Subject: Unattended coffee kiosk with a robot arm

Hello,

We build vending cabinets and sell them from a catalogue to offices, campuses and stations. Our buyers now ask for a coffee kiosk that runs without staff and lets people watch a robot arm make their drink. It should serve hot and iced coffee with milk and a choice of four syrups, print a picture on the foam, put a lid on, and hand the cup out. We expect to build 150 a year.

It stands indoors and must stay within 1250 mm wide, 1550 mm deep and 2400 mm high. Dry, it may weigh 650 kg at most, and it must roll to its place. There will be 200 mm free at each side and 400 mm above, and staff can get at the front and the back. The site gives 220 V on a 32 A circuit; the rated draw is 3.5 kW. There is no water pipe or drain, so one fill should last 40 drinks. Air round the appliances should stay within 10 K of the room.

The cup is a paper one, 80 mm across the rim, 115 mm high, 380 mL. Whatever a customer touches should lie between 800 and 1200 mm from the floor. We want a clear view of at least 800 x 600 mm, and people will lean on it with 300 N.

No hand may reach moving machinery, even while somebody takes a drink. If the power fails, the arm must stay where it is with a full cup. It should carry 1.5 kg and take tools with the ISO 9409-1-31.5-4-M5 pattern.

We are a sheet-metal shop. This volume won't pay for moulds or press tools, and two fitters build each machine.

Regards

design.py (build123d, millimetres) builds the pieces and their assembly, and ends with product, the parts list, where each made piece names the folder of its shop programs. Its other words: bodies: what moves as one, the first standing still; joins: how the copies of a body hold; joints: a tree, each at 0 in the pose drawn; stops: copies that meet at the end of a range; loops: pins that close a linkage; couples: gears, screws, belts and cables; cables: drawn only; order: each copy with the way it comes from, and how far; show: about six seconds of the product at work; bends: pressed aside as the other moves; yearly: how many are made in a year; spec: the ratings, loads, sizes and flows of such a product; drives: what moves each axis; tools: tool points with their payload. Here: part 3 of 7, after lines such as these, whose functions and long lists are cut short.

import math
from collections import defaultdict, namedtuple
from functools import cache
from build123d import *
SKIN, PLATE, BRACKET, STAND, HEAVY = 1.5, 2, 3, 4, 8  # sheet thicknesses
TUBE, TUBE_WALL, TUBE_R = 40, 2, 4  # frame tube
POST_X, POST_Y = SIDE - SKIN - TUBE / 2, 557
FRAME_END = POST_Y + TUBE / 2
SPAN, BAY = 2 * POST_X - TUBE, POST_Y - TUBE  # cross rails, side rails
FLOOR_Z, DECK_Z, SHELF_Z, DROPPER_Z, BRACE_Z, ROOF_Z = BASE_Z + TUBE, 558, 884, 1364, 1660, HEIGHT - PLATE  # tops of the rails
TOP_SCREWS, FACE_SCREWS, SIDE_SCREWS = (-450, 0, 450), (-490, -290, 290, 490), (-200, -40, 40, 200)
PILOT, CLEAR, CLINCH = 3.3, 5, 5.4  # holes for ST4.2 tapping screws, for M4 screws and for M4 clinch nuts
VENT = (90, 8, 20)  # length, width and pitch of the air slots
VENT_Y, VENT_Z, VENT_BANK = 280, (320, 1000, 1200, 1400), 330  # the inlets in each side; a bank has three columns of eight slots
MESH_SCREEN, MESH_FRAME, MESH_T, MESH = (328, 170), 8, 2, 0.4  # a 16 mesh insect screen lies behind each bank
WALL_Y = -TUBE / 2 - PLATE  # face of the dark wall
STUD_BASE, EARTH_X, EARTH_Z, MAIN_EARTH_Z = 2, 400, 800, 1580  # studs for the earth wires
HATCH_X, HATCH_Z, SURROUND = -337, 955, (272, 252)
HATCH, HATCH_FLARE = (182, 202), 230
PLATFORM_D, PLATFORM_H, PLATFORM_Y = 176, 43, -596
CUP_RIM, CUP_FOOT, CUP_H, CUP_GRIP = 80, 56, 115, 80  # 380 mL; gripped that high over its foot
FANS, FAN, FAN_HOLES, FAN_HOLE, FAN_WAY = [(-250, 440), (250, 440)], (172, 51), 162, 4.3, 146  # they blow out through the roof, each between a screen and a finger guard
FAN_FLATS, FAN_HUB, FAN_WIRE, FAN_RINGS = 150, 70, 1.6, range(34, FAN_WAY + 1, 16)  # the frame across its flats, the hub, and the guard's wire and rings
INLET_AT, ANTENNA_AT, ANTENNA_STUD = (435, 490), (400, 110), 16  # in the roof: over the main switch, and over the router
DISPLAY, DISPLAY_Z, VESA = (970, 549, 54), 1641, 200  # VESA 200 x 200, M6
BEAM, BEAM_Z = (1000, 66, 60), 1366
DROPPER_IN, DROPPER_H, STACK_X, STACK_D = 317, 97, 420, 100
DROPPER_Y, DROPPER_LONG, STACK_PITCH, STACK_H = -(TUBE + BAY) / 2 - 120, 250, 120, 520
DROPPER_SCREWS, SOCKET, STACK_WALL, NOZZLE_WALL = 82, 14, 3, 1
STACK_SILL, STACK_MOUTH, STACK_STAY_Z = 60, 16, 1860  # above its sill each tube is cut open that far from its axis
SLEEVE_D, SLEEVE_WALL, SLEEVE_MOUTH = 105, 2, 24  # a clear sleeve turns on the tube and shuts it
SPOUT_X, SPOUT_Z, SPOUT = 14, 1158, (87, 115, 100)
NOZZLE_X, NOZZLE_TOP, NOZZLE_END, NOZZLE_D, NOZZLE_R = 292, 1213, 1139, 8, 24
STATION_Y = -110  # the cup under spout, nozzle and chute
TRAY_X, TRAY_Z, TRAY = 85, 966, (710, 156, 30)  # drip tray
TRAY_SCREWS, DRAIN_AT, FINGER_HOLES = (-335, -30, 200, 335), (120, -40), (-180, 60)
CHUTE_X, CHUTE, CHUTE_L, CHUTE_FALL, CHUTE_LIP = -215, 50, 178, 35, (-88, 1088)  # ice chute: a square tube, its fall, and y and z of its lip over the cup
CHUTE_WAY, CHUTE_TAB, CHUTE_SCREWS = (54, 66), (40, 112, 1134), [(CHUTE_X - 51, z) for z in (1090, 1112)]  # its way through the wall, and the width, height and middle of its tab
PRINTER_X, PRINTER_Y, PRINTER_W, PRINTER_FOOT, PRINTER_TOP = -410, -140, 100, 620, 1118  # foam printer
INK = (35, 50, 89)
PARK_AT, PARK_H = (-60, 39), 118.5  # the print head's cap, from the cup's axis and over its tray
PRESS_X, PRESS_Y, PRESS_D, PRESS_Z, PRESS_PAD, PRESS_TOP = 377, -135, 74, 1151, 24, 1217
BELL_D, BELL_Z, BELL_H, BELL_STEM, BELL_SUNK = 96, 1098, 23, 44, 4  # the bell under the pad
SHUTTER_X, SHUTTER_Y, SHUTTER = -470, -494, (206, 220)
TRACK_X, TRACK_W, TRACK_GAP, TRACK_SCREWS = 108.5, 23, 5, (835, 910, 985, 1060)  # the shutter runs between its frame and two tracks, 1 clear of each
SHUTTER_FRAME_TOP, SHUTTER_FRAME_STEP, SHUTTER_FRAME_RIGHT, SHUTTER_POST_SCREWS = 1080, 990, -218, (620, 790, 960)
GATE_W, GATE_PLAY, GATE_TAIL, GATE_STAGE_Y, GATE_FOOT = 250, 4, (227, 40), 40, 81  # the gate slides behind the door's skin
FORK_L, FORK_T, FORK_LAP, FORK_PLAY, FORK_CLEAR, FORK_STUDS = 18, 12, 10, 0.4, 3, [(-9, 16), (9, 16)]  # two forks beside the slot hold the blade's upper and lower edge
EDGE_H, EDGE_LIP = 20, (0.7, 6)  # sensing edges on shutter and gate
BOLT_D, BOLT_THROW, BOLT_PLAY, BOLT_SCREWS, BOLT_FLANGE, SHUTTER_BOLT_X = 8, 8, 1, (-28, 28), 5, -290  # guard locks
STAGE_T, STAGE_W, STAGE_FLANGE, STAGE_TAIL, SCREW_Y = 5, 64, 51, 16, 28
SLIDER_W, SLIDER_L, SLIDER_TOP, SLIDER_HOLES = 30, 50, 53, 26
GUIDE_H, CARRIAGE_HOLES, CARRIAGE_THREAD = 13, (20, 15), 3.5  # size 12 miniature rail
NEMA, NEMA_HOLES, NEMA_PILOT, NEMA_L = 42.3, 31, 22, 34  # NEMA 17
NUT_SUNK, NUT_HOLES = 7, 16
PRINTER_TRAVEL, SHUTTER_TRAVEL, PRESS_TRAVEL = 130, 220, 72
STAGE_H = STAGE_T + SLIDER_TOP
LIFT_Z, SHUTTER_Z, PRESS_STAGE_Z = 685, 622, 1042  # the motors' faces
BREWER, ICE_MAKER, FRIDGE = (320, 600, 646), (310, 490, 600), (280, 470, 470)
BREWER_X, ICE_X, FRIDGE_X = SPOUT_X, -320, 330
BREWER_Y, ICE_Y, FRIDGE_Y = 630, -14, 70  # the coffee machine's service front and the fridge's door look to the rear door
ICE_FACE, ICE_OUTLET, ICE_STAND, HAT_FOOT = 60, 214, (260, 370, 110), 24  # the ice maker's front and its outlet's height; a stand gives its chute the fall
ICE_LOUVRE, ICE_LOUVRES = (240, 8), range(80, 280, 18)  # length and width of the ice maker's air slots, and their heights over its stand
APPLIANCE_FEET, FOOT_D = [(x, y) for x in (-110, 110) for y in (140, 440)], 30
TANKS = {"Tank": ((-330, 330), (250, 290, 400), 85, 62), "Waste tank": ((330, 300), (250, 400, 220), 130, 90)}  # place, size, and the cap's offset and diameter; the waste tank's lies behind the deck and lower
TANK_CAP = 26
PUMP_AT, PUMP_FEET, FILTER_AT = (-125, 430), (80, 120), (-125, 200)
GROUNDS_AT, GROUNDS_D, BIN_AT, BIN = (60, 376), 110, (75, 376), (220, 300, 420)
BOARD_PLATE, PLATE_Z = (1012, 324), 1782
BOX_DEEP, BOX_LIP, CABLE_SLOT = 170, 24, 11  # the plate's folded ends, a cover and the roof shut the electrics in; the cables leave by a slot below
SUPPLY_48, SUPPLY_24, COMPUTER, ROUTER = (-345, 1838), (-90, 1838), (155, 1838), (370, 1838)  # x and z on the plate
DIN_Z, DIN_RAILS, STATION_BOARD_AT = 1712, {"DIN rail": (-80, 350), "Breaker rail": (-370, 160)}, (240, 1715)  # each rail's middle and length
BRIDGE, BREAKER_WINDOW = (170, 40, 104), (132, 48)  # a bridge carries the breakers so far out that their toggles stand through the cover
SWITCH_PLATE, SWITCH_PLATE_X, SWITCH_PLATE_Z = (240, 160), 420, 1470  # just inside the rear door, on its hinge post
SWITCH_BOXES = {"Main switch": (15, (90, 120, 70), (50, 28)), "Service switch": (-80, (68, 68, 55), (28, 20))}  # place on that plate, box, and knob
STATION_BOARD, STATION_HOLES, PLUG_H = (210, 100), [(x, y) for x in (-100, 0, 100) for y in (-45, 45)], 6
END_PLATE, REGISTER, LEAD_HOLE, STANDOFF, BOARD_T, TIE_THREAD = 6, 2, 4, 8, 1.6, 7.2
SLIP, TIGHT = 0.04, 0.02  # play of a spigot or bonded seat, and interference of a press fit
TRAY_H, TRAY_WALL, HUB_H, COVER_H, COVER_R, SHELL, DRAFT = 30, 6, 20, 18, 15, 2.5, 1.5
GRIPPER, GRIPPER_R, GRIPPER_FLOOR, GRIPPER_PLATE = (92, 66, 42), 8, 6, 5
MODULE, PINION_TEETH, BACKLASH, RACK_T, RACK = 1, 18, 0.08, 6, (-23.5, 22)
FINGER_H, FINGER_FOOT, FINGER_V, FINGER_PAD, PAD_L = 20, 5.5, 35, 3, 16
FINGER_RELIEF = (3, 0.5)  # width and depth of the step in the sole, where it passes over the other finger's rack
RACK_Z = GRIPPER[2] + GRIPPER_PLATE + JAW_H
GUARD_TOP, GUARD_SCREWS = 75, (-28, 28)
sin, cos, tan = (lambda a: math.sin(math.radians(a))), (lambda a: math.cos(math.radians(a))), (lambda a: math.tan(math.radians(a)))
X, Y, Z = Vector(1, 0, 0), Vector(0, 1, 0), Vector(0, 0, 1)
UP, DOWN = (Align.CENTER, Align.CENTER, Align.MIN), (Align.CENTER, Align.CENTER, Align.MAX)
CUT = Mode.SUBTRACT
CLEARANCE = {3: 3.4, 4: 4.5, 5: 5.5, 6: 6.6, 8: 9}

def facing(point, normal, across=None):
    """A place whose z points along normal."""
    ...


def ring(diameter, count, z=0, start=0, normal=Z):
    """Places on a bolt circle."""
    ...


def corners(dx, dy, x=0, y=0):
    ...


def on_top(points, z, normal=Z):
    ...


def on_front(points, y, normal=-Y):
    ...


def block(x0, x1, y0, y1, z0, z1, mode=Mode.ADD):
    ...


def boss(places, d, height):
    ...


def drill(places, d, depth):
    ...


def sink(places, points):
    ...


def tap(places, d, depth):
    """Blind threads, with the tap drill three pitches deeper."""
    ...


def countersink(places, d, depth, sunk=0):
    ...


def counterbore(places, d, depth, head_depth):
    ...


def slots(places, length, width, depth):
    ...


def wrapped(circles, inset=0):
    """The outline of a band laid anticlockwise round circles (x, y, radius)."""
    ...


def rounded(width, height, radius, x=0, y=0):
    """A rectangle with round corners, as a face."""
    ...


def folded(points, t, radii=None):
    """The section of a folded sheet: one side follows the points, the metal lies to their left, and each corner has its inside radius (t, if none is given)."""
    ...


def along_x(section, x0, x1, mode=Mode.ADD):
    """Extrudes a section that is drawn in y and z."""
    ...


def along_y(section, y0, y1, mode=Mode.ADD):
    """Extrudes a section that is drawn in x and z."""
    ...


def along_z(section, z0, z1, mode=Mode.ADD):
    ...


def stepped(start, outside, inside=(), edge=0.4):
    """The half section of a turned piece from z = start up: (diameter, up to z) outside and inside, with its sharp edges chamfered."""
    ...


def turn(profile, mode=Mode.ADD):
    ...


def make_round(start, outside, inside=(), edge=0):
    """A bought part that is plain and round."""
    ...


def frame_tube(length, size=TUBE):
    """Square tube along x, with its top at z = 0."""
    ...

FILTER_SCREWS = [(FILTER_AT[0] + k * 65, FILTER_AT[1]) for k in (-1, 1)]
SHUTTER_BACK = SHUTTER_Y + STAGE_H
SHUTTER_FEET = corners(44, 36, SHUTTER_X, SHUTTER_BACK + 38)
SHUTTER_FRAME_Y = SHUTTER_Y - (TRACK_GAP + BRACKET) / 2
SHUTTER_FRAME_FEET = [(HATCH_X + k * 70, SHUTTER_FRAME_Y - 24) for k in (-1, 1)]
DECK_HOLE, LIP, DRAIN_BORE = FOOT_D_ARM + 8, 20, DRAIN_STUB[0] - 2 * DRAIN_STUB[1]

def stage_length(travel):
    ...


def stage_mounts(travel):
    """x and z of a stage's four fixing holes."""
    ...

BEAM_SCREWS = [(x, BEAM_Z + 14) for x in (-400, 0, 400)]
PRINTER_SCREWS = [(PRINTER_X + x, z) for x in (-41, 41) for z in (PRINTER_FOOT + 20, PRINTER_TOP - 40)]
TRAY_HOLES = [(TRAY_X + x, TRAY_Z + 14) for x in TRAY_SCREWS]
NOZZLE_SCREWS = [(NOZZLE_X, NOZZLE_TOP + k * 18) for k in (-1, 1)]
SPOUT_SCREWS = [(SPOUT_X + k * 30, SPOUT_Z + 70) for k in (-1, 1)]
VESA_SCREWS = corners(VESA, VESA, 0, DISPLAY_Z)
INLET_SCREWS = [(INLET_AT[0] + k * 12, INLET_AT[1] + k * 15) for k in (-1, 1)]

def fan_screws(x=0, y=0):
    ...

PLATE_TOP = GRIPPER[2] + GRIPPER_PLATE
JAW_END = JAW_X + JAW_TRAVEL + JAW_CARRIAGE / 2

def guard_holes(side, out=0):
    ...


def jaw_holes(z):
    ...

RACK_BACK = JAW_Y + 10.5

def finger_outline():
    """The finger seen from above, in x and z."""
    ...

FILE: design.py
@cache
def make_finger():
    foot = RACK_Z + RACK_T
    with BuildPart() as finger:
        along_y(finger_outline(), -FINGER_H / 2, RACK_BACK)
        block(-1, 70, FINGER_H / 2, RACK_BACK, foot + FINGER_FOOT, 170, CUT)
        block(-1, 70, -FINGER_H / 2, FINGER_RELIEF[0] - FINGER_H / 2, foot, foot + FINGER_RELIEF[1], CUT)
        drill(jaw_holes(foot + FINGER_FOOT), CLEARANCE[3], FINGER_FOOT)
    return finger.part


@cache
def make_finger_pad():
    with BuildPart() as pad:
        along_z(rounded(PAD_L, FINGER_H - 4, 2), 0, FINGER_PAD)
    return pad.part


@cache
def make_guard():
    """One of two halves that cover racks and rails; its end wall stops the carriage."""
    side, low, gap = GRIPPER[1] / 2, GRIPPER[2] - 14, FINGER_H / 2 + 1
    with BuildPart() as guard:
        along_z(rounded(GRIPPER[0] + 0.6 + 2 * SHELL, GRIPPER[1] + 2 * SHELL, GRIPPER_R + SHELL), low, GUARD_TOP)
        fillet(guard.edges().group_by(Axis.Z)[-1], 2)
        along_z(rounded(GRIPPER[0] + 0.6, GRIPPER[1], GRIPPER_R - 1), low, PLATE_TOP + 0.4, CUT)
        along_z(rounded(2 * JAW_END, GRIPPER[1], 1), low, RACK_Z, CUT)
        along_z(rounded(2 * JAW_END + 3, GRIPPER[1], 4), RACK_Z - 0.4, GUARD_TOP - SHELL, CUT)
        block(-60, 60, -60, gap, low, GUARD_TOP, CUT)
        block(-0.5, 60, gap, RACK_BACK + 0.5, RACK_Z + RACK_T - 0.5, RACK_Z + RACK_T + FINGER_FOOT + 0.5, CUT)
        drill(guard_holes(1, SHELL), CLEARANCE[3], SHELL)
    return guard.part


# ---------------------------------------------------------------- screw stage: it travels along z from the motor's face, and y = 0 is the rail's seat
SLIDER_HOME = STAGE_T + SLIDER_L / 2
PRINTER_MID = SLIDER_HOME + PRINTER_TRAVEL / 2
RAIL_START, HOME_SWITCHES, SWITCH_H, STOP_X, STOP_D, STOP_H = 13, {hand: (hand * 21, 58) for hand in (-1, 1)}, 5.5, 10, 8, 20
SWITCH_EAR, FLAG_GAP, FLAG_Z, FLAG_W, FLAG_SCREWS = 3.5, 1, 14, 16, (19, 41)  # a steel flag on the slide block passes over the home switch


def rail_holes(travel):
    return range(RAIL_START + 10, travel + SLIDER_L, 25)


def on_stage(points, y):
    return [facing((x, y, z), Y, X) for x, z in points]


def stop_at(travel):
    return (STOP_X, STAGE_T + SLIDER_L + travel + STOP_D / 2)


def nema_holes(z):
    return on_top(corners(NEMA_HOLES, NEMA_HOLES, 0, SCREW_Y), z)


@cache
def make_stage_base(travel):
    with BuildPart() as base:
        along_x(folded([(-STAGE_T, stage_length(travel)), (-STAGE_T, 0), (STAGE_FLANGE, 0)], STAGE_T, [1.5 * STAGE_T]), -STAGE_W / 2, STAGE_W / 2)
        drill([Pos(0, SCREW_Y, STAGE_T)], NEMA_PILOT + 0.4, STAGE_T)
        countersink(nema_holes(STAGE_T), 3, STAGE_T)
        drill(on_stage([(0, z) for z in rail_holes(travel)] + list(HOME_SWITCHES.values()), 0), 3, STAGE_T)
        drill(on_stage([stop_at(travel)], 0), 4, STAGE_T)
        drill(on_stage(stage_mounts(travel), 0), CLEAR, STAGE_T)
        if travel == PRINTER_TRAVEL:  # the scan stage hangs on the feed stage's slide block
            drill(on_stage([(k * SLIDER_HOLES / 2, PRINTER_MID) for k in (-1, 1)], 0), CLEARANCE[4], STAGE_T)
    return base.part


@cache
def make_rail(width, high, length, holes, head_depth):
    """Miniature profile rail along z from 0, seated on y = 0."""
    w = width / 2
    side = [(w, 0), (w, 0.45 * high), (w - 1, 0.58 * high), (w - 1, 0.68 * high), (w, 0.8 * high), (w, high)]
    with BuildPart() as rail:
        along_z(Face(Wire.make_polygon(side + [(-x, y) for x, y in side[::-1]])), 0, length)
        counterbore(on_stage([(0, z) for z in holes], high), 3, high, head_depth)
    return rail.part


@cache
def make_carriage(rail_width, rail_high, width, high, length, holes, thread_depth):
    w = rail_width / 2 + 0.05
    side = [(w, 0), (w, 0.47 * rail_high), (w - 1, 0.6 * rail_high), (w - 1, 0.66 * rail_high), (w, 0.78 * rail_high), (w, rail_high + 0.05)]
    with BuildPart() as carriage:
        block(-width / 2, width / 2, high - 10 if high > 10 else 2, high, -length / 2, length / 2)
        along_z(Face(Wire.make_polygon(side + [(-x, y) for x, y in side[::-1]])), -length, length, CUT)
        drill(on_stage(corners(*holes), high), 3, thread_depth)
    return carriage.part


def rail_length(travel):
    return travel + SLIDER_L + STAGE_T - RAIL_START


def make_stage_rail(travel):
    return make_rail(12, 8, rail_length(travel), tuple(z - RAIL_START for z in rail_holes(travel)), 4.5)


@cache
def make_stepper():
    with BuildPart() as motor:
        block(-NEMA / 2, NEMA / 2, -NEMA / 2, NEMA / 2, -NEMA_L, 0)
        chamfer(motor.edges().filter_by(Axis.Z), 4.5)
        Cylinder(NEMA_PILOT / 2, 2, align=UP)
        drill([Pos(0, 0, 2)], 8.1, 26)
        drill(on_top(corners(NEMA_HOLES, NEMA_HOLES), 0), 3, 5.5)
        block(NEMA / 2 - 6, NEMA / 2, -8, 8, 3 - NEMA_L, 8 - NEMA_L, CUT)  # socket for the lead's plug
    return motor.part


def make_lead_screw(travel):
    return make_round(-23.9, ((8, travel + SLIDER_L + STAGE_T),), (), 0.8)


def nut_holes(z):
    return on_top([(k * NUT_HOLES / 2, SCREW_Y) for k in (-1, 1)], z)


@cache
def make_lead_nut():
    """z = 0 is the flange's seat."""
    with BuildPart() as nut:
        turn(stepped(-10, [(10.2, 0), (22, 3.5), (10.2, 5)], [(8.1, 5)], 0))
        drill(ring(NUT_HOLES, 4, 3.5), 3.5, 3.5)
    return nut.part


def slider_holes():
    return on_stage([(0, k * SLIDER_HOLES / 2) for k in (-1, 1)], SLIDER_TOP)


def carriage_holes(y):
    return on_stage(corners(*CARRIAGE_HOLES), y)


def flag_holes(hand, out=0, z=FLAG_Z):
    return [facing((hand * (SLIDER_W / 2 + out), y, z), X * hand) for y in FLAG_SCREWS]


SLIDER_SUNK, NUT_BORE, NUT_SEAT, NUT_THREAD, LOAD_THREAD = 18, 10.5, 23, 5.5, 10.5


@cache
def make_slide_block():
    end = SLIDER_L / 2
    with BuildPart() as slider:
        block(-SLIDER_W / 2, SLIDER_W / 2, GUIDE_H, SLIDER_TOP, -end, end)
        drill([Pos(0, SCREW_Y, end)], NUT_BORE, SLIDER_L)
        drill([Pos(0, SCREW_Y, end)], NUT_SEAT, NUT_SUNK)
        tap(nut_holes(end - NUT_SUNK), 3, NUT_THREAD)
        counterbore(carriage_holes(SLIDER_TOP), 3, SLIDER_TOP - GUIDE_H, SLIDER_SUNK)
        tap(slider_holes(), 4, LOAD_THREAD)
        tap(flag_holes(1) + flag_holes(-1), 3, NUT_THREAD)
    return slider.part


@cache
def make_home_flag():
    side, low = SLIDER_W / 2, SWITCH_H + FLAG_GAP
    with BuildPart() as flag:
        along_z(folded([(side, FLAG_SCREWS[1] + 6), (side, low), (side + 13, low)], SKIN), -FLAG_W / 2, FLAG_W / 2)
        drill(flag_holes(1, SKIN, 0), CLEARANCE[3], SKIN)
    return flag.part


@cache
def make_flat_sensor():
    """It looks up at its far end."""
    with BuildPart() as sensor:
        along_z(rounded(8, 24, 1, 0, 8), 0, SWITCH_H)
        block(-4, 4, -4, 4, SWITCH_EAR, SWITCH_H, CUT)
        drill([Pos(0, 0, SWITCH_EAR)], 3.2, SWITCH_EAR)
    return sensor.part


# ---------------------------------------------------------------- foam printer, lid press and shutter: y = 0 is the face that each is screwed to
FEED_START, FEED_SEAT = PRINTER_Y - PRINTER_MID, PRINTER_TOP - STAND - STAGE_T
HEAD_SEAT = FEED_SEAT - STAGE_H - SLIDER_TOP
INK_Y, INK_FOOT = -90, 4
INK_SCREWS = [(k * 41, INK_Y) for k in (-1, 1)]


@cache
def make_printer_frame():
    with BuildPart() as frame:
        along_x(folded([(0, PRINTER_FOOT), (0, PRINTER_TOP), (FEED_START - WALL_Y - 4, PRINTER_TOP)], STAND), -PRINTER_W / 2, PRINTER_W / 2)
        drill(on_front([(x - PRINTER_X, z) for x, z in PRINTER_SCREWS], -STAND), CLEAR, STAND)
        drill(on_front([(x, LIFT_Z + z) for x, z in stage_mounts(PRINTER_TRAVEL)], -STAND), 4, STAND)
        drill(on_top([(x, FEED_START - WALL_Y + z) for x, z in stage_mounts(PRINTER_TRAVEL)] + INK_SCREWS, PRINTER_TOP), 4, STAND)
    return frame.part


@cache
def make_ink_reservoir():
    with BuildPart() as reservoir:
        along_z(rounded(*INK[:2], 3), 0, INK[2])
        along_z(rounded(PRINTER_W - 4, 20, 4), 0, INK_FOOT)
        drill(on_top([(x, 0) for x, _ in INK_SCREWS], INK_FOOT), CLEARANCE[4], INK_FOOT)
    return reservoir.part


LOAD_HOLES = [(0, k * SLIDER_HOLES / 2) for k in (-1, 1)]
LIFT_TRAY, HEAD_LEG, HEAD_FRONT = -28, 56, 20
TRAY_REACH = PRINTER_Y - WALL_Y + STAND + STAGE_H
PARK_SEAT, PARK_HOLES = Pos(PARK_AT[0], TRAY_REACH + PARK_AT[1], LIFT_TRAY + BRACKET), on_top([(-6, 0), (6, 0)], 0, -Z)


@cache
def make_cup_tray():
    with BuildPart() as tray:
        along_x(folded([(TRAY_REACH - 45, LIFT_TRAY), (0, LIFT_TRAY), (0, 22)], BRACKET), -45, 45)
        along_z(rounded(40, 16, 3, PARK_AT[0] + 6, PARK_SEAT.position.Y), LIFT_TRAY, LIFT_TRAY + BRACKET)
        drill(on_front(LOAD_HOLES, -BRACKET) + [PARK_SEAT * at * Pos(0, 0, BRACKET) for at in PARK_HOLES], CLEARANCE[4], BRACKET)
        drill([Pos(0, TRAY_REACH, LIFT_TRAY + BRACKET)], 24, BRACKET)  # drain
    return tray.part


@cache
def make_capping_station():
    """Rides on the cup tray: at the top of the lift its blade wipes the nozzles, and its cap seals them."""
    with BuildPart() as station:
        along_z(rounded(22, 12, 2), 0, PARK_H - 12)
        along_z(rounded(30, 20, 3, 2), PARK_H - 12, PARK_H - 3)
        along_z(rounded(22, 16, 3), PARK_H - 3, PARK_H)
        along_z(rounded(19, 13, 1.5), PARK_H - 3, PARK_H, CUT)
        block(15, 16, -8, 8, PARK_H - 4, PARK_H + 1.5)
        drill(PARK_HOLES, 4, 11)
    return station.part


HEAD_SCREWS, INK_PORT, DAMPER_T = [(k * 14, -30) for k in (-1, 1)], facing((22, 0, -39), X, Y), 10


@cache
def make_head_bracket():
    """Hangs under the scan stage's slide block, on z = 0."""
    with BuildPart() as bracket:
        along_x(folded([(15, 0), (-HEAD_FRONT, 0), (-HEAD_FRONT, -HEAD_LEG + 12)], BRACKET), -25, 25)
        drill(on_top([(z, 0) for _, z in LOAD_HOLES], 0), CLEARANCE[4], BRACKET)
        drill(on_front(HEAD_SCREWS, -HEAD_FRONT), CLEARANCE[4], BRACKET)
    return bracket.part


@cache
def make_print_head():
    back = BRACKET - HEAD_FRONT
    with BuildPart() as head:
        block(-22, 22, back, 17, -HEAD_LEG + 6, -7)
        chamfer(head.edges().filter_by(Axis.X), 1.5)
        block(-12, 12, -9, 9, -HEAD_LEG - 4, -HEAD_LEG + 6)  # nozzle plate
        drill(on_front(HEAD_SCREWS, back), 4, 11)
        drill([INK_PORT], 6.5, 9)
    return head.part


@cache
def make_ink_damper():
    """Its valve opens only when the head draws ink, so that the nozzles stay under suction."""
    with BuildPart() as damper:
        along_z(rounded(30, 18, 4), 0, DAMPER_T)
        turn(stepped(-8, [(6.5 + 2 * TIGHT, 1)]))
    return damper.part


PRESS_UP = PRESS_STAGE_Z + SLIDER_HOME + PRESS_TRAVEL
PRESS_REACH = PRESS_Y - WALL_Y + STAGE_H
PAD_SCREWS, PRESS_ARM_W, PAD_H, PAD_VENT = [(k * 17, PRESS_REACH) for k in (-1, 1)], 50, PRESS_TOP - PRESS_Z, 18


@cache
def make_press_arm():
    """z = 0 is the middle of its slide block."""
    top = PRESS_TOP + STAND - PRESS_UP
    with BuildPart() as arm:
        along_x(folded([(0, -22), (0, top), (PRESS_REACH - 20, top)], STAND), -PRESS_ARM_W / 2, PRESS_ARM_W / 2)
        drill(on_front(LOAD_HOLES, -STAND), CLEARANCE[4], STAND)
        drill(on_top(PAD_SCREWS, top), CLEARANCE[4], STAND)
    return arm.part


PAD_HOLES, PAD_THREAD = on_top([(x, 0) for x, _ in PAD_SCREWS], PAD_H), 10.5
PRESS_PAD_PROFILE = stepped(0, [(PRESS_D, PRESS_PAD), (PRESS_D - 2, PAD_H)], [(BELL_STEM + 0.2, BELL_SUNK), (PAD_VENT, PAD_H)], 0.4)
BELL_TOP, BELL_LEDGE, BELL_ROOM, BELL_SCREWS, BELL_THREAD = PRESS_Z + BELL_SUNK - BELL_Z, 9, 18, [(0, -15), (0, 15)], 13
BELL_PROFILE = [(BELL_D / 2, 0), (BELL_D / 2, BELL_H - 1), (BELL_D / 2 - 1, BELL_H), (BELL_STEM / 2, BELL_H), (BELL_STEM / 2, BELL_TOP - 0.5), (BELL_STEM / 2 - 0.5, BELL_TOP), (PAD_VENT / 2, BELL_TOP), (PAD_VENT / 2, BELL_ROOM),
                (CUP_RIM / 2 - 2, BELL_ROOM), (CUP_RIM / 2 - 2, BELL_LEDGE), (CUP_RIM / 2 + 2, BELL_LEDGE), (CUP_RIM / 2 + 2, BELL_LEDGE - 2), (CUP_RIM / 2 + 6, 0)]


@cache
def make_press_pad():
    with BuildPart() as pad:
        turn(PRESS_PAD_PROFILE)
        tap(PAD_HOLES, 4, PAD_THREAD)
        tap(on_top(BELL_SCREWS, BELL_SUNK, -Z), 4, BELL_THREAD)
    return pad.part

@cache
def make_press_bell():
    """Its cone centres the lid, its ledge presses the skirt over the cup's bead, and the lid's raised deck stays free."""
    with BuildPart() as bell:
        turn(BELL_PROFILE)
        countersink(on_top(BELL_SCREWS, BELL_ROOM, -Z), 4, BELL_TOP - BELL_ROOM)
    return bell.part


SHUTTER_UP = SHUTTER_Z + SLIDER_HOME + SHUTTER_TRAVEL
SHUTTER_PANE, PANE_T = (66, 40, HATCH_X - SHUTTER_X, 1034 - SHUTTER_UP), 3


@cache
def make_shutter():
    """Its origin is the middle of its slide block."""
    x, z = HATCH_X - SHUTTER_X, HATCH_Z - SHUTTER_UP
    with BuildPart() as shutter:
        along_y(rounded(*SHUTTER, 4, x, z), -BRACKET, 0)
        block(-SLIDER_W / 2, x, -BRACKET, 0, z - SHUTTER[1] / 2, SLIDER_L / 2)
        countersink(on_front(LOAD_HOLES, -BRACKET), 4, BRACKET)
        along_y(rounded(*SHUTTER_PANE[:2], 2, *SHUTTER_PANE[2:]), -BRACKET, 0, CUT)
    return shutter.part


TRACK_HOLES = [(HATCH_X + side * TRACK_X, z) for side in (-1, 1) for z in TRACK_SCREWS[side < 0:]]  # the shutter's tab passes the lowest place on the left
TRACK_MID, TRACK_L = (TRACK_SCREWS[0] + TRACK_SCREWS[-1]) / 2, TRACK_SCREWS[-1] - TRACK_SCREWS[0] + 24
SHUTTER_BOLT = (SHUTTER_BOLT_X, HATCH_Z - SHUTTER[1] / 2 - BOLT_PLAY - BOLT_D / 2)  # it can spring out only under the shut shutter


def lock_holes(x, z, y):
    """For a guard lock's bolt and screws, in a sheet whose front lies at y."""
    drill(on_front([(x, z)], y), BOLT_D + 1, BRACKET)
    drill(on_front([(x + along, z) for along in BOLT_SCREWS], y), 4, BRACKET)


@cache
def make_shutter_frame():
    """Takes a push on the shutter to the post and the deck; its back is y = 0."""
    left, right, foot = -SPAN / 2, SHUTTER_FRAME_RIGHT, DECK_Z + SKIN
    rib = [(right, -32), (right, 0)]
    with BuildPart() as frame:
        along_z(folded(rib + [(left, 0), (left, 5 - FRAME_END - SHUTTER_FRAME_Y)], BRACKET), foot + LIP + 2, SHUTTER_FRAME_STEP)
        along_z(folded(rib + [(SHUTTER_X, 0)], BRACKET), SHUTTER_FRAME_STEP, SHUTTER_FRAME_TOP)
        along_x(folded([(-36, foot), (0, foot), (0, foot + 2 * LIP)], BRACKET), left + 12, right - 12)
        along_y(rounded(*HATCH, 6, HATCH_X, HATCH_Z), -BRACKET, 0, CUT)
        drill(on_front(TRACK_HOLES, -BRACKET), CLEARANCE[4], BRACKET)
        drill(on_front([(SHUTTER_X, SHUTTER_UP + z) for _, z in LOAD_HOLES], -BRACKET), 11, BRACKET)  # the way to the shutter's screws
        lock_holes(*SHUTTER_BOLT, -BRACKET)
        drill([facing((left + BRACKET, -POST_Y - SHUTTER_FRAME_Y, z), X) for z in SHUTTER_POST_SCREWS], CLEAR + 1, BRACKET)
        drill(on_top([(x, y - SHUTTER_FRAME_Y) for x, y in SHUTTER_FRAME_FEET], foot + BRACKET), CLEAR + 1, BRACKET)
    return frame.part


@cache
def make_shutter_track():
    """x = 0 is the middle of the hatch."""
    with BuildPart() as track:
        along_y(rounded(TRACK_W, TRACK_L, 4, (HATCH[0] + TRACK_W) / 2), 0, STAND)
        drill(on_front([(TRACK_X, z - TRACK_MID) for z in TRACK_SCREWS], 0), 4, STAND)
    return track.part


@cache
def make_shutter_pane():
    with BuildPart() as pane:
        along_z(rounded(SHUTTER_PANE[0] + 30, SHUTTER_PANE[1] + 8, 2), 0, PANE_T)
    return pane.part


@cache
def make_shutter_inlay():
    """Fills the shutter's window flush, so that fingers find no ledge."""
    with BuildPart() as inlay:
        along_z(rounded(SHUTTER_PANE[0] - 0.6, SHUTTER_PANE[1] - 0.6, 2), 0, BRACKET)
    return inlay.part


@cache
def make_shutter_stand():
    """Stands on z = 0; the stage is screwed to y = 0."""
    foot = DECK_Z + SKIN
    with BuildPart() as stand:
        along_x(folded([(0, SHUTTER_Z + stage_length(SHUTTER_TRAVEL) - foot), (0, 0), (68, 0)], STAND), -STAGE_W / 2, STAGE_W / 2)
        drill(on_front([(x, SHUTTER_Z + z - foot) for x, z in stage_mounts(SHUTTER_TRAVEL)], 0), 4, STAND)
        drill(on_top([(x - SHUTTER_X, y - SHUTTER_BACK) for x, y in SHUTTER_FEET], STAND), CLEAR, STAND)
    return stand.part


# ---------------------------------------------------------------- the hatch's gate: y = 0 is the door's face, and the gate stands open
GATE_Y, GATE_Z = SKIN + GATE_PLAY, (HATCH_Z - HATCH[1] / 2 + PLATFORM_H + 2, HATCH_Z + HATCH[1] / 2 - 2)
GATE_NOSE = HATCH_X + HATCH[0] / 2 + EDGE_H
GATE_HEEL = GATE_NOSE + GATE_W + 17  # where its foot begins
GATE_BLOCK, GATE_END, GATE_SEAT = GATE_HEEL + 22, GATE_HEEL + GATE_TAIL[0], GATE_Z[0] - STAGE_H
GATE_STAGE = facing((GATE_BLOCK + SLIDER_HOME, GATE_STAGE_Y, GATE_SEAT + STAGE_T), -X, -Y)
GATE_BOLT = (GATE_END - SHUTTER_TRAVEL + BOLT_PLAY + BOLT_D / 2, GATE_Z[0] + BRACKET / 2)  # the gate's foot covers it until the gate is shut
GATE_EAR = GATE_FOOT + BOLT_PLAY
EDGES = {"Shutter edge": HATCH[0] - 2, "Gate edge": GATE_Z[1] - GATE_Z[0]}


@cache
def make_gate():
    low, top = GATE_Z
    with BuildPart() as gate:
        along_y(rounded(GATE_W, top - low, 2, GATE_NOSE + GATE_W / 2, (low + top) / 2), GATE_Y, GATE_Y + BRACKET)
        block(GATE_NOSE + GATE_W / 2, GATE_HEEL, GATE_Y, GATE_Y + BRACKET, low, low + GATE_TAIL[1])
        along_x(folded([(GATE_Y, low + GATE_TAIL[1]), (GATE_Y, low), (GATE_FOOT, low)], BRACKET, [STAND]), GATE_HEEL, GATE_END)
        block(GATE_HEEL - STAND, GATE_HEEL, GATE_Y, GATE_Y + BRACKET, low, low + 3 * BRACKET, CUT)  # bend relief
        drill(on_top([(GATE_BLOCK + z, GATE_STAGE_Y) for _, z in LOAD_HOLES], low + BRACKET), CLEAR, BRACKET)
    return gate.part


@cache
def make_gate_bracket():
    """Welded to the skin; it carries the gate's stage, and its ear the lock."""
    motor, (x, z) = GATE_STAGE.position.X, GATE_BOLT
    with BuildPart() as bracket:
        along_x(folded([(GATE_STAGE_Y + STAGE_W / 2 + 3, GATE_SEAT), (SKIN, GATE_SEAT), (SKIN, GATE_SEAT - 50)], BRACKET), motor - stage_length(SHUTTER_TRAVEL), motor + 3)
        along_x(folded([(GATE_EAR, z + 14), (GATE_EAR, GATE_SEAT), (GATE_STAGE_Y, GATE_SEAT)], BRACKET), x - 38, x + 38)
        drill([GATE_STAGE * at for at in on_stage(stage_mounts(SHUTTER_TRAVEL), -STAGE_T)], 4, BRACKET)
        lock_holes(x, z, GATE_EAR)
    return bracket.part


FORKS = [Pos(GATE_NOSE + FORK_L, 0, z) * Rot(0, angle, 0) for z, angle in zip(GATE_Z, (180, 0))]


@cache
def make_gate_guide():
    """z = 0 is the blade's edge, which stays in the fork over the whole travel."""
    near, far, end, lead = GATE_Y - FORK_PLAY, GATE_Y + BRACKET + FORK_PLAY, FORK_L / 2, 1
    side = [(end, near - lead), (end - 3 * lead, near)], [(end - 3 * lead, far), (end, far + lead)]
    way = [*side[0], *[(-x, y) for x, y in side[0][::-1] + side[1][::-1]], *side[1]]
    with BuildPart() as guide:
        along_y(rounded(2 * FORK_L + 2, 23, 3, 0, FORK_CLEAR + 11.5), SKIN, SKIN + FORK_T)
        block(-end, end, SKIN, SKIN + FORK_T, -FORK_LAP, FORK_CLEAR)
        along_z(Face(Wire.make_polygon(way)), -FORK_LAP, FORK_CLEAR, CUT)
        drill(on_front(FORK_STUDS, SKIN), CLEAR, FORK_T)
        drill(on_front(FORK_STUDS, SKIN), 15.5, STUD_BASE + 0.5)  # over the studs' bases
    return guide.part


@cache
def make_sensing_edge(length):
    """A soft switching profile; z = 0 lies on the blade's edge, between its lips."""
    half = BRACKET / 2 + EDGE_LIP[0]
    with BuildPart() as edge:
        along_x(Face(wrapped([(0, 0, half), (0, EDGE_H - 1.5, 1.5)])), -length / 2, length / 2)
        block(-length / 2, length / 2, -half, half, -EDGE_LIP[1], 1)
        block(-length / 2, length / 2, -BRACKET / 2, BRACKET / 2, -EDGE_LIP[1], 0, CUT)
    return edge.part


LOCK_DEEP = 45


@cache
def make_guard_lock():
    """z = 0 lies on the sheet; a spring throws the bolt through it, and a solenoid draws it back."""
    with BuildPart() as lock:
        along_z(rounded(70, 20, 4), 0, BOLT_FLANGE)
        along_z(rounded(40, 20, 2), 0, LOCK_DEEP)
        turn(stepped(0, [(BOLT_D + 0.1, 24), (11.2, 30 + BOLT_THROW)], edge=0), CUT)
        drill(on_top([(x, 0) for x in BOLT_SCREWS], BOLT_FLANGE), CLEARANCE[4], BOLT_FLANGE)
    return lock.part


def make_guard_bolt():
    return make_round(-2 - BOLT_THROW, ((BOLT_D, 24), (11, 30)), (), 0.5)


# ---------------------------------------------------------------- on the dark wall: y = 0 is its face
VESA_HOLES = on_front(corners(VESA, VESA), 0, Y)


@cache
def make_display():
    w, h, deep = DISPLAY
    with BuildPart() as display:
        along_y(rounded(w, h, 4), -deep, -24)
        along_y(rounded(w - 240, h - 120, 20), -24, -8)
        along_y(rounded(VESA + 60, VESA + 60, 10), -8, 0)
        along_y(rounded(w - 14, h - 14, 1), -deep, 1 - deep, CUT)  # the panel lies behind its bezel
        drill(VESA_HOLES, 6, 12)
    return display.part


@cache
def make_beam():
    """z = 0 is its top."""
    length, high, deep = BEAM
    with BuildPart() as beam:
        along_x(folded([(-SKIN, 26), (-SKIN, 0), (-deep, 0), (-deep, -high), (20 - deep, -high)], SKIN), -length / 2, length / 2)
        drill(on_front([(x, z - BEAM_Z) for x, z in BEAM_SCREWS], -SKIN), CLEAR, SKIN)
    return beam.part


SPOUT_HOLES = on_front([(x - SPOUT_X, z - SPOUT_Z) for x, z in SPOUT_SCREWS], 0, Y)


@cache
def make_spout():  # the passages from its back to the two outlets are left out
    (w, deep, high), reach = SPOUT, STATION_Y - WALL_Y + PLATE
    with BuildPart() as spout:
        along_y(rounded(w, high, 3, 0, high / 2), -deep, 0)
        drill(on_top([(0, reach)], 0, -Z), 44, 12)
        boss(on_top([(k * 11, reach) for k in (-1, 1)], 1), 10, 11)  # coffee and milk
        drill(on_top([(k * 11, reach) for k in (-1, 1)], 1, -Z), 6, 30)
        drill(SPOUT_HOLES, 4, 10)
    return spout.part


NOZZLE_TAIL = 30


@cache
def make_nozzle():
    with BuildPart() as nozzle:
        with BuildLine(Plane.YZ):
            FilletPolyline((NOZZLE_TAIL, 0), (STATION_Y - WALL_Y, 0), (STATION_Y - WALL_Y, NOZZLE_END - NOZZLE_TOP), radius=NOZZLE_R)
        with BuildSketch(Plane.XZ.offset(-NOZZLE_TAIL)):
            Circle(NOZZLE_D / 2)
            Circle(NOZZLE_D / 2 - NOZZLE_WALL, mode=CUT)
        sweep()
    return nozzle.part


@cache
def make_nozzle_flange():
    with BuildPart() as flange:
        along_z(rounded(54, 22, 6), 0, STAND)
        drill([Pos(0, 0, STAND)], NOZZLE_D + 0.2, STAND)
        drill(on_top([(z - NOZZLE_TOP, 0) for _, z in NOZZLE_SCREWS], STAND), 4, STAND)
    return flange.part


MANIFOLD, MANIFOLD_PORTS, RINSE_PORT, SYRUP_HOSE = (88, 24), (-16, 0, 16, 32), -32, 8  # the hoses have a bore of 5


@cache
def make_manifold():  # its inlets and valves are left out
    """Its ferrule is swaged on the nozzle's tail, which ends at y = 0; the hoses plug in from below."""
    with BuildPart() as manifold:
        along_y(rounded(*MANIFOLD, 4), -16, 10)
        drill([facing((0, -16, 0), -Y)], NOZZLE_D, 16)
    return manifold.part


CHUTE_UP = Vector(0, cos(CHUTE_FALL), sin(CHUTE_FALL))
CHUTE_AT = facing((CHUTE_X, *CHUTE_LIP), X.cross(CHUTE_UP), CHUTE_UP) * Pos(CHUTE_L / 2, 0, CHUTE)


@cache
def make_ice_chute():
    """Its upper end, at +x, is cut to stand plumb round the ice maker's outlet."""
    with BuildPart() as chute:
        frame_tube(CHUTE_L + 2 * CHUTE, CHUTE)
        split(bisect_by=Plane.YZ.offset(-CHUTE_L / 2), keep=Keep.TOP)
        split(bisect_by=Plane((CHUTE_L / 2, 0, -CHUTE / 2), z_dir=(cos(CHUTE_FALL), 0, -sin(CHUTE_FALL))), keep=Keep.BOTTOM)
    return chute.part


@cache
def make_chute_tab():
    """Welded to the chute's side; two thumb screws free the chute for washing."""
    width, high, middle = CHUTE_TAB
    with BuildPart() as tab:
        along_y(rounded(width, high, 3, CHUTE_X - (CHUTE + width) / 2, middle), -BRACKET, 0)
        drill(on_front(CHUTE_SCREWS, -BRACKET), CLEAR, BRACKET)
    return tab.part


@cache
def make_drip_tray():
    """z = 0 is its rim and the top of its grid."""
    length, deep, high = TRAY
    with BuildPart() as tray:
        along_x(folded([(-deep, 0), (-deep, -high), (0, -high), (0, 26)], SKIN), -length / 2, length / 2)
        drill(on_front([(x - TRAY_X, z - TRAY_Z) for x, z in TRAY_HOLES], -SKIN), CLEAR, SKIN)
        drill([Pos(*DRAIN_AT, SKIN - high)], 16, SKIN)
    return tray.part


@cache
def make_tray_end():
    _, deep, high = TRAY
    with BuildPart() as end:
        along_x(rounded(deep - 2 * SKIN, high - SKIN, SKIN, -deep / 2, (SKIN - high) / 2), -SKIN / 2, SKIN / 2)
    return end.part


@cache
def make_drip_grid():
    """Stands on the tray's floor."""
    length, deep, high = TRAY
    with BuildPart() as grid:
        along_x(folded([(-6, SKIN - high), (-6, 0), (6 - deep, 0), (6 - deep, SKIN - high)], SKIN), 5 - length / 2, length / 2 - 5)
        slots([facing((20 * k, -deep / 2, 0), Z, Y) for k in range(-16, 17) if 20 * k not in FINGER_HOLES], deep - 40, 6, SKIN)
        drill(on_top([(x, -deep / 2) for x in FINGER_HOLES], 0), 25, SKIN)
    return grid.part


# ---------------------------------------------------------------- cup and lid droppers: the origin lies between two tubes, under the case's top
STACKS = [(0, k * STACK_PITCH / 2) for k in (-1, 1)]
CASE_SCREWS = [(POST_X - STACK_X, k * 80) for k in (-1, 1)]
DROPPER_HOLES = on_top(corners(DROPPER_SCREWS, DROPPER_SCREWS), 0)


@cache
def make_dropper_case():
    inner, half, low = DROPPER_IN - STACK_X, DROPPER_LONG / 2, PLATE - DROPPER_H
    with BuildPart() as case:
        along_y(folded([(POST_X - STACK_X + 16, PLATE), (inner, PLATE), (inner, low)], PLATE), 2 * PLATE - half, half - 2 * PLATE)
        along_x(folded([(half, low), (half, PLATE), (-half, PLATE), (-half, low)], PLATE), inner + 2 * PLATE + 0.5, SPAN / 2 - STACK_X - 4)
        drill(on_top(STACKS, PLATE), STACK_D + 1, PLATE)
        drill(on_top(CASE_SCREWS + [p for stack in STACKS for p in corners(DROPPER_SCREWS, DROPPER_SCREWS, *stack)], PLATE), CLEAR, PLATE)
    return case.part


@cache
def make_dropper(throat):
    with BuildPart() as dropper:
        along_z(rounded(117, 117, 14), -64, 0)
        Cylinder(throat[0] / 2, throat[1], align=DOWN)
        sink([Location()], stepped(-throat[1], [(CUP_RIM + 5, -50.1), (104.1, -29.9), (CUP_RIM + 5, -SOCKET), (STACK_D + 0.6, 0)], edge=0))
        drill(DROPPER_HOLES, 4, 10)
    return dropper.part


@cache
def make_dropper_ring():
    """The geared ring with its scroll cams."""
    with BuildPart() as scrolls:
        turn(stepped(-50, [(104, -30)], [(CUP_RIM + 5, -30)], 0))
        boss(ring(CUP_RIM + 8, 6, -44), 11, 8)
    return scrolls.part


@cache
def make_stack_tube():
    """Open toward the middle of the cabinet, at -x, where it is filled."""
    with BuildPart() as tube:
        turn(stepped(0, [(STACK_D, STACK_H)], [(STACK_D - 2 * STACK_WALL, STACK_H)], 0))
        block(-STACK_D, -STACK_MOUTH, -STACK_D, STACK_D, STACK_SILL, STACK_H, CUT)
    return tube.part


SLEEVE_H, SLEEVE_SILL = STACK_H - SOCKET - PLATE, STACK_SILL - SOCKET - PLATE


@cache
def make_stack_sleeve():
    with BuildPart() as sleeve:
        turn(stepped(0, [(SLEEVE_D, SLEEVE_H)], [(SLEEVE_D - 2 * SLEEVE_WALL, SLEEVE_H)], 0))
        block(-SLEEVE_D, -SLEEVE_MOUTH, -SLEEVE_D, SLEEVE_D, SLEEVE_SILL, SLEEVE_H, CUT)
    return sleeve.part


@cache
def make_stack_stay():
    """Hangs from the roof, which is z = 0, and holds the tops of two tubes."""
    low, web = STACK_STAY_Z - ROOF_Z, SLEEVE_D / 2 + 14
    with BuildPart() as stay:
        along_y(folded([(-SLEEVE_MOUTH, low), (web, low), (web, -SKIN), (web + 20, -SKIN)], SKIN), -DROPPER_LONG / 2, DROPPER_LONG / 2)
        drill(on_top(STACKS, low + SKIN), SLEEVE_D + 2, SKIN)
    return stay.part


# ---------------------------------------------------------------- bought appliances and electrics
# Each is its outside only, with its doors, rotors and switches standing still
APPLIANCE_FOOT = 12


def appliance_feet():
    boss(on_top(APPLIANCE_FEET, 0), FOOT_D, APPLIANCE_FOOT)
    boss(on_top(APPLIANCE_FEET, -PLATE), FOOT_D / 2, PLATE)


@cache
def make_brewer():
    w, deep, high = BREWER
    with BuildPart() as brewer:
        along_x(Face(Wire.make_polygon([(110, APPLIANCE_FOOT), (deep, APPLIANCE_FOOT), (deep, 485), (535, 485), (535, 525), (45, 510), (25, 320), (110, 320)])), -w / 2, w / 2)
        block(-w / 2, w / 2, 0, 110, 70, 100)  # drip tray
        block(-55, 55, 40, 110, 272, 320)  # outlet
        for side in (-1, 1):
            along_z(rounded(w / 2 - 26, 410, 10, side * (w / 4 - 10), 325), 505, high)  # bean hoppers
        drill([facing((BREWER_X - GROUNDS_AT[0], BREWER_Y - GROUNDS_AT[1], APPLIANCE_FOOT), -Z)], GROUNDS_D - 20, 40)  # grounds chute
        appliance_feet()
    return brewer.part


@cache
def make_ice_maker():
    w, deep, high = ICE_MAKER
    outlet = facing((CHUTE_X - ICE_X, ICE_FACE, ICE_OUTLET), -Y)
    with BuildPart() as maker:
        along_z(rounded(w, deep - ICE_FACE, 8, 0, (deep + ICE_FACE) / 2), APPLIANCE_FOOT, high)
        boss([outlet], 38, 8)  # its auger pushes each portion out here
        drill([outlet * Pos(0, 0, 8)], 35, 30)
        slots([facing((0, deep, z), Y, X) for z in ICE_LOUVRES[:8]], *ICE_LOUVRE, 2)  # its condenser blows out here
        slots([facing((-w / 2, VENT_Y - ICE_Y, z), -X, Y) for z in ICE_LOUVRES], *ICE_LOUVRE, 2)  # and draws in here, opposite the left panel's inlets
        appliance_feet()
    return maker.part


@cache
def make_fridge():
    w, deep, high = FRIDGE
    with BuildPart() as fridge:
        along_z(rounded(w, deep - 104, 6, 0, deep / 2 + 8), APPLIANCE_FOOT, high)
        along_z(rounded(w - 12, 30, 4, 0, deep - 44), APPLIANCE_FOOT + 6, high - 6)  # door seal
        along_z(rounded(w, 40, 10, 0, deep - 20), APPLIANCE_FOOT, high)
        block(40 - w / 2, 70 - w / 2, deep - 20, deep, 280, 400, CUT)  # grip, sunk into the door's face
        appliance_feet()
    return fridge.part


@cache
def make_tank(name):
    _, (w, deep, high), cap_y, cap_d = TANKS[name]
    with BuildPart() as tank:
        Box(w, deep, high, align=UP)
        fillet(tank.edges(), 24)
        boss([Pos(0, cap_y, high)], cap_d, TANK_CAP)  # cap
        along_x(rounded(130, 70, 20, -40, high + 5), -14, 14)  # handle
        along_x(rounded(90, 22, 10, -40, high + 11), -14, 14, CUT)
    return tank.part


@cache
def make_bin():
    w, deep, high = BIN
    with BuildPart() as grounds_bin:
        along_z(rounded(w, deep, 24), 0, high)
        along_z(rounded(w - 4, deep - 4, 22), 2, high, CUT)
        slots([facing((0, deep / 2, high - 40), Y, X)], 100, 28, 3)  # grip
    return grounds_bin.part


@cache
def make_bottle():
    with BuildPart() as bottle:
        turn([(0, 0), (40, 0), (44, 4), (44, 190), (16, 240), (16, 262), (19, 262), (19, 285), (0, 285)])
    return bottle.part


@cache
def make_water_pump():
    with BuildPart() as pump:
        along_z(rounded(PUMP_FEET[0] + 20, PUMP_FEET[1] + 20, 8), 0, 4)
        block(-26, 26, -70, 70, 4, 30)
        boss([facing((0, -90, 56), Y)], 66, 110)  # motor
        along_y(rounded(66, 80, 16, 0, 56), 20, 80)  # head
        drill(on_top(corners(*PUMP_FEET), 4), CLEAR, 4)
    return pump.part


@cache
def make_filter():
    with BuildPart() as water_filter:
        along_z(rounded(150, 60, 10), 0, 4)
        turn(stepped(0, [(100, 300), (70, 350)], edge=6))
        drill(on_top([(x - FILTER_AT[0], 0) for x, _ in FILTER_SCREWS], 4), CLEAR, 4)
    return water_filter.part


@cache
def make_syrup_pump():
    with BuildPart() as pump:
        along_z(rounded(50, 106, 6), 0, 4)
        boss([Pos(0, 0, 4)], 42, 62)  # gear motor
        along_z(rounded(60, 60, 18), 66, 96)  # roller head
        drill(on_top([(0, -45), (0, 45)], 4), CLEAR, 4)
    return pump.part


@cache
def make_fan():  # its impeller turns in the frame; they are one piece here
    d, deep = FAN
    middle, span = (FAN_WAY + FAN_HUB) / 4, (FAN_WAY - FAN_HUB) / 2
    with BuildPart() as fan:
        Cylinder(d / 2, deep, align=DOWN)
        Box(d, FAN_FLATS, deep, align=DOWN, mode=Mode.INTERSECT)
        drill([Location()], FAN_WAY, deep)
        Cylinder(FAN_HUB / 2, deep - 4, align=DOWN)
        with Locations((0, 0, -2.5)):
            with PolarLocations(middle, 4, 45):
                Box(span + 4, 5, 5)  # struts
        with Locations((0, 0, -deep / 2)):
            with PolarLocations(middle - 4, 5):
                Box(span + 2, 44, 2, rotation=(40, 0, 0))  # blades
        drill(on_top(fan_screws(), 0), FAN_HOLE, deep)
    return fan.part


@cache
def make_fan_screen():  # its woven mesh is a plain skin here
    with BuildPart() as screen:
        Cylinder(FAN[0] / 2, MESH_T, align=DOWN)
        drill([Pos(0, 0, -MESH)], FAN_WAY, MESH_T)
        drill(on_top(fan_screws(), 0), CLEARANCE[4], MESH_T)
    return screen.part


@cache
def make_fan_guard():  # its welded wires are square and lie in one plane here
    with BuildPart() as guard:
        with BuildSketch():
            for d in reversed(FAN_RINGS):
                Circle((d + FAN_WIRE) / 2)
                Circle((d - FAN_WIRE) / 2, mode=CUT)
            Rectangle(FAN_HOLES, 2 * FAN_WIRE)
            Rectangle(2 * FAN_WIRE, FAN_WAY)
            with Locations(*fan_screws()):
                Circle(CLEARANCE[4] / 2 + FAN_WIRE)
                Circle(CLEARANCE[4] / 2, mode=CUT)
        extrude(amount=-FAN_WIRE)
    return guard.part


@cache
def make_vent_screen(size):  # its woven mesh is a plain skin here
    """Its magnetic frame lies on the sheet at z = 0, and peels off for washing."""
    with BuildPart() as screen:
        along_z(rounded(*size, 5), 0, MESH_T)
        along_z(rounded(*(side - 2 * MESH_FRAME for side in size), 2), 0, MESH_T - MESH, CUT)
    return screen.part


@cache
def make_antenna():
    with BuildPart() as antenna:
        Cylinder(40, 24, align=UP)
        fillet(antenna.edges().group_by(Axis.Z)[-1], 12)
        Cylinder(ANTENNA_STUD / 2, ANTENNA_STUD, align=DOWN)
    return antenna.part


INLET_HOLES = on_top([(x - INLET_AT[0], y - INLET_AT[1]) for x, y in INLET_SCREWS], 0)


@cache
def make_inlet():
    """Sits under the roof; its socket looks up through it."""
    with BuildPart() as inlet:
        along_z(rounded(34, 40, 4), -10, 0)
        turn(stepped(-34, [(23, PLATE)], [(0, -20), (19, PLATE)], 0))
        drill([Pos(0, 0, PLATE)], 19, 22)
        drill(INLET_HOLES, 4, 10)
    return inlet.part


# place, and length, width and height of the units on the electrical plate; each is screwed on from the open side by two ears
CASES = {"Arm supply": (SUPPLY_48, (225, 124, 41)), "Station supply": (SUPPLY_24, (215, 115, 30)), "Computer": (COMPUTER, (200, 126, 56)), "Router": (ROUTER, (100, 80, 26))}
EAR, EAR_SCREWS = 14, 50
BRIDGE_X = DIN_RAILS["Breaker rail"][0]
DIN_SCREWS = {name: [(x + k * (length / 2 - 24), DIN_Z) for k in (-1, 1)] for name, (x, length) in DIN_RAILS.items()}
BRIDGE_SCREWS = corners(BRIDGE[0] + HAT_FOOT + 2, BRIDGE[1] / 2, BRIDGE_X, DIN_Z)
PLATE_SCREWS = [(x, top - TUBE / 2) for x in (FACE_SCREWS[0], FACE_SCREWS[-1]) for top in (BRACE_Z, ROOF_Z)]
BOARD_STANDOFFS = [(STATION_BOARD_AT[0] + x, STATION_BOARD_AT[1] + z) for x, z in STATION_HOLES]

BOX_SCREWS, BOX_EARTH = corners(BOARD_PLATE[0] - 28, 200, 0, PLATE_Z), (-40, 1780)
BOX_Z = (PLATE_Z - BOARD_PLATE[1] / 2, PLATE_Z + BOARD_PLATE[1] / 2)


def ear_holes(name, x=0, y=0):
    return corners(CASES[name][1][0] + EAR + 1, EAR_SCREWS, x, y)


@cache
def make_case(name):
    length, width, high = CASES[name][1]
    with BuildPart() as case:
        along_z(rounded(length, width, 3), 0, high)
        along_z(rounded(length + 2 * EAR, EAR_SCREWS + EAR, 3), 0, PLATE)
        if name == "Computer":
            with Locations((0, 0, high)):
                with GridLocations(1, 10, 1, 11):
                    Box(length, 5, 16, mode=CUT)  # cooling fins
        elif "supply" in name:
            block(length / 2 - 17, length / 2, -width / 2, width / 2, high / 2, high, CUT)  # terminals
            slots([facing((-60 + 12 * k, 0, high), Z, Y) for k in range(10)], width - 30, 5, 1)
        drill(on_top(ear_holes(name), PLATE), CLEAR, PLATE)
    return case.part


@cache
def make_electrical_plate():
    w = BOARD_PLATE[0] / 2
    with BuildPart() as plate:
        along_z(folded([(BOX_LIP - w, BOX_DEEP), (-w, BOX_DEEP), (-w, 0), (w, 0), (w, BOX_DEEP), (w - BOX_LIP, BOX_DEEP)], PLATE), *BOX_Z)
        for z in BOX_Z:  # the driver's way to the plate's screws
            block(-w, w, BOX_DEEP - 3 * PLATE, BOX_DEEP, z - 42, z + 42, CUT)
        slots([facing((side * w, BOX_DEEP / 2, PLATE_Z + VENT[2] * k), X * side, Y) for side in (-1, 1) for k in range(-6, 7)], VENT[0], 4, PLATE)
        drill(on_front(BOX_SCREWS, BOX_DEEP, Y), PILOT, PLATE)
        drill(on_front(PLATE_SCREWS, 0), CLEAR, PLATE)
        drill(on_front(DIN_SCREWS["DIN rail"] + BRIDGE_SCREWS + [p for name, (at, _) in CASES.items() for p in ear_holes(name, *at)], 0), PILOT, PLATE)
        drill(on_front(BOARD_STANDOFFS, 0), 4.2, PLATE)
        drill(on_front([p for p in VESA_SCREWS if p[1] > DISPLAY_Z], 0), 14, PLATE)  # the key's way to the display's upper screws
    return plate.part


@cache
def make_electrical_cover():
    low = BOX_Z[0] - 2
    with BuildPart() as cover:
        along_x(folded([(BOX_DEEP, BOX_Z[1]), (BOX_DEEP, low), (PLATE + CABLE_SLOT, low)], SKIN), -BOARD_PLATE[0] / 2, BOARD_PLATE[0] / 2)
        drill(on_front(BOX_SCREWS + [BOX_EARTH], BOX_DEEP), CLEAR, SKIN)
        along_y(rounded(*BREAKER_WINDOW, 1, BRIDGE_X, DIN_Z), BOX_DEEP, BOX_DEEP + SKIN, CUT)
    return cover.part


@cache
def make_breaker_bridge():
    """y = 0 is the electrical plate's back."""
    width, high, seat = BRIDGE
    w, foot = width / 2, 2 * PLATE
    with BuildPart() as bridge:
        along_z(folded([(w + HAT_FOOT, foot), (w, foot), (w, seat), (-w, seat), (-w, foot), (-w - HAT_FOOT, foot)], PLATE), -high / 2, high / 2)
        drill(on_front([(x - BRIDGE_X, z - DIN_Z) for x, z in BRIDGE_SCREWS], foot, Y), CLEAR + 1, PLATE)
        drill(on_front([(x - BRIDGE_X, 0) for x, _ in DIN_SCREWS["Breaker rail"]], seat, Y), PILOT, PLATE)
    return bridge.part


SWITCH_PLATE_AT = facing((SWITCH_PLATE_X, POST_Y - TUBE / 2, SWITCH_PLATE_Z), Y, X)


def box_holes(name, z, x=0):
    return on_top([(x, k * (SWITCH_BOXES[name][1][1] + EAR) / 2) for k in (-1, 1)], z)


@cache
def make_switch_plate():
    with BuildPart() as plate:
        along_z(rounded(*SWITCH_PLATE, 8), -BRACKET, 0)
        drill([hole for name, (x, _, _) in SWITCH_BOXES.items() for hole in box_holes(name, 0, x)], 4, BRACKET)
    return plate.part


@cache
def make_switch_box(name):
    _, (width, high, deep), (knob, proud) = SWITCH_BOXES[name]
    with BuildPart() as box:
        along_z(rounded(width, high, 6), 0, deep)
        along_z(rounded(2 * EAR, high + 2 * EAR, 5), 0, STAND)
        boss([Pos(0, 0, deep)], knob, proud / 3)
        block(-knob / 10, knob / 10, -0.45 * knob, 0.45 * knob, deep, deep + proud)  # handle or key
        drill(box_holes(name, STAND), CLEARANCE[4], STAND)
    return box.part


@cache
def make_din_rail(name):
    """Top-hat rail 35 x 7.5, EN 60715."""
    side = [(13.5, 0), (13.5, 6.5), (17.5, 6.5), (17.5, 7.5), (12.5, 7.5), (12.5, 1)]
    middle, length = DIN_RAILS[name]
    with BuildPart() as rail:
        along_x(Face(Wire.make_polygon(side + [(-y, z) for y, z in side[::-1]])), -length / 2, length / 2)
        drill(on_top([(x - middle, 0) for x, _ in DIN_SCREWS[name]], 1), CLEAR, 1)
    return rail.part


@cache
def make_din_device(width):
    with BuildPart() as device:
        along_x(Face(Wire.make_polygon([(-42, 3), (42, 3), (42, 50), (22.5, 50), (22.5, 72), (-22.5, 72), (-22.5, 50), (-42, 50)])), -width / 2, width / 2)
        block(-width, width, -17.55, 17.55, 6.5, 7.5, CUT)
        block(-width, width, -16, 16, 0, 7, CUT)
        block(3 - width / 2, width / 2 - 3, 2, 10, 72, 78)  # toggle or plug
    return device.part


@cache
def make_station_board():
    with BuildPart() as board:
        with BuildSketch():
            Rectangle(*STATION_BOARD)
            with Locations(*STATION_HOLES):
                Circle(1.6, mode=CUT)
        extrude(amount=BOARD_T)
    return board.part


@cache
def make_leak_probe():
    with BuildPart() as probe:
        along_z(rounded(16, 50, 4, 0, 17), 0, 4)
        along_z(rounded(16, 28, 4, 0, 28), 4, 12)
        drill([Pos(0, 0, 4)], CLEAR, 4)
    return probe.part


# ---------------------------------------------------------------- where each copy lies, and the order in which it is fitted
PLACES, BODIES, JOINS, ORDER, JOINTS, LOOPS, COUPLES, DRIVES, STOPS, BENDS, CABLES = defaultdict(list), {"frame": []}, [], [], [], [], [], [], [], [], []
HERE = Location()


def xyz(vector):
    return [round(v, 4) for v in vector]


def riding(body, at, *points):
    return [(body, (at * Pos(point)).position) for point in points]
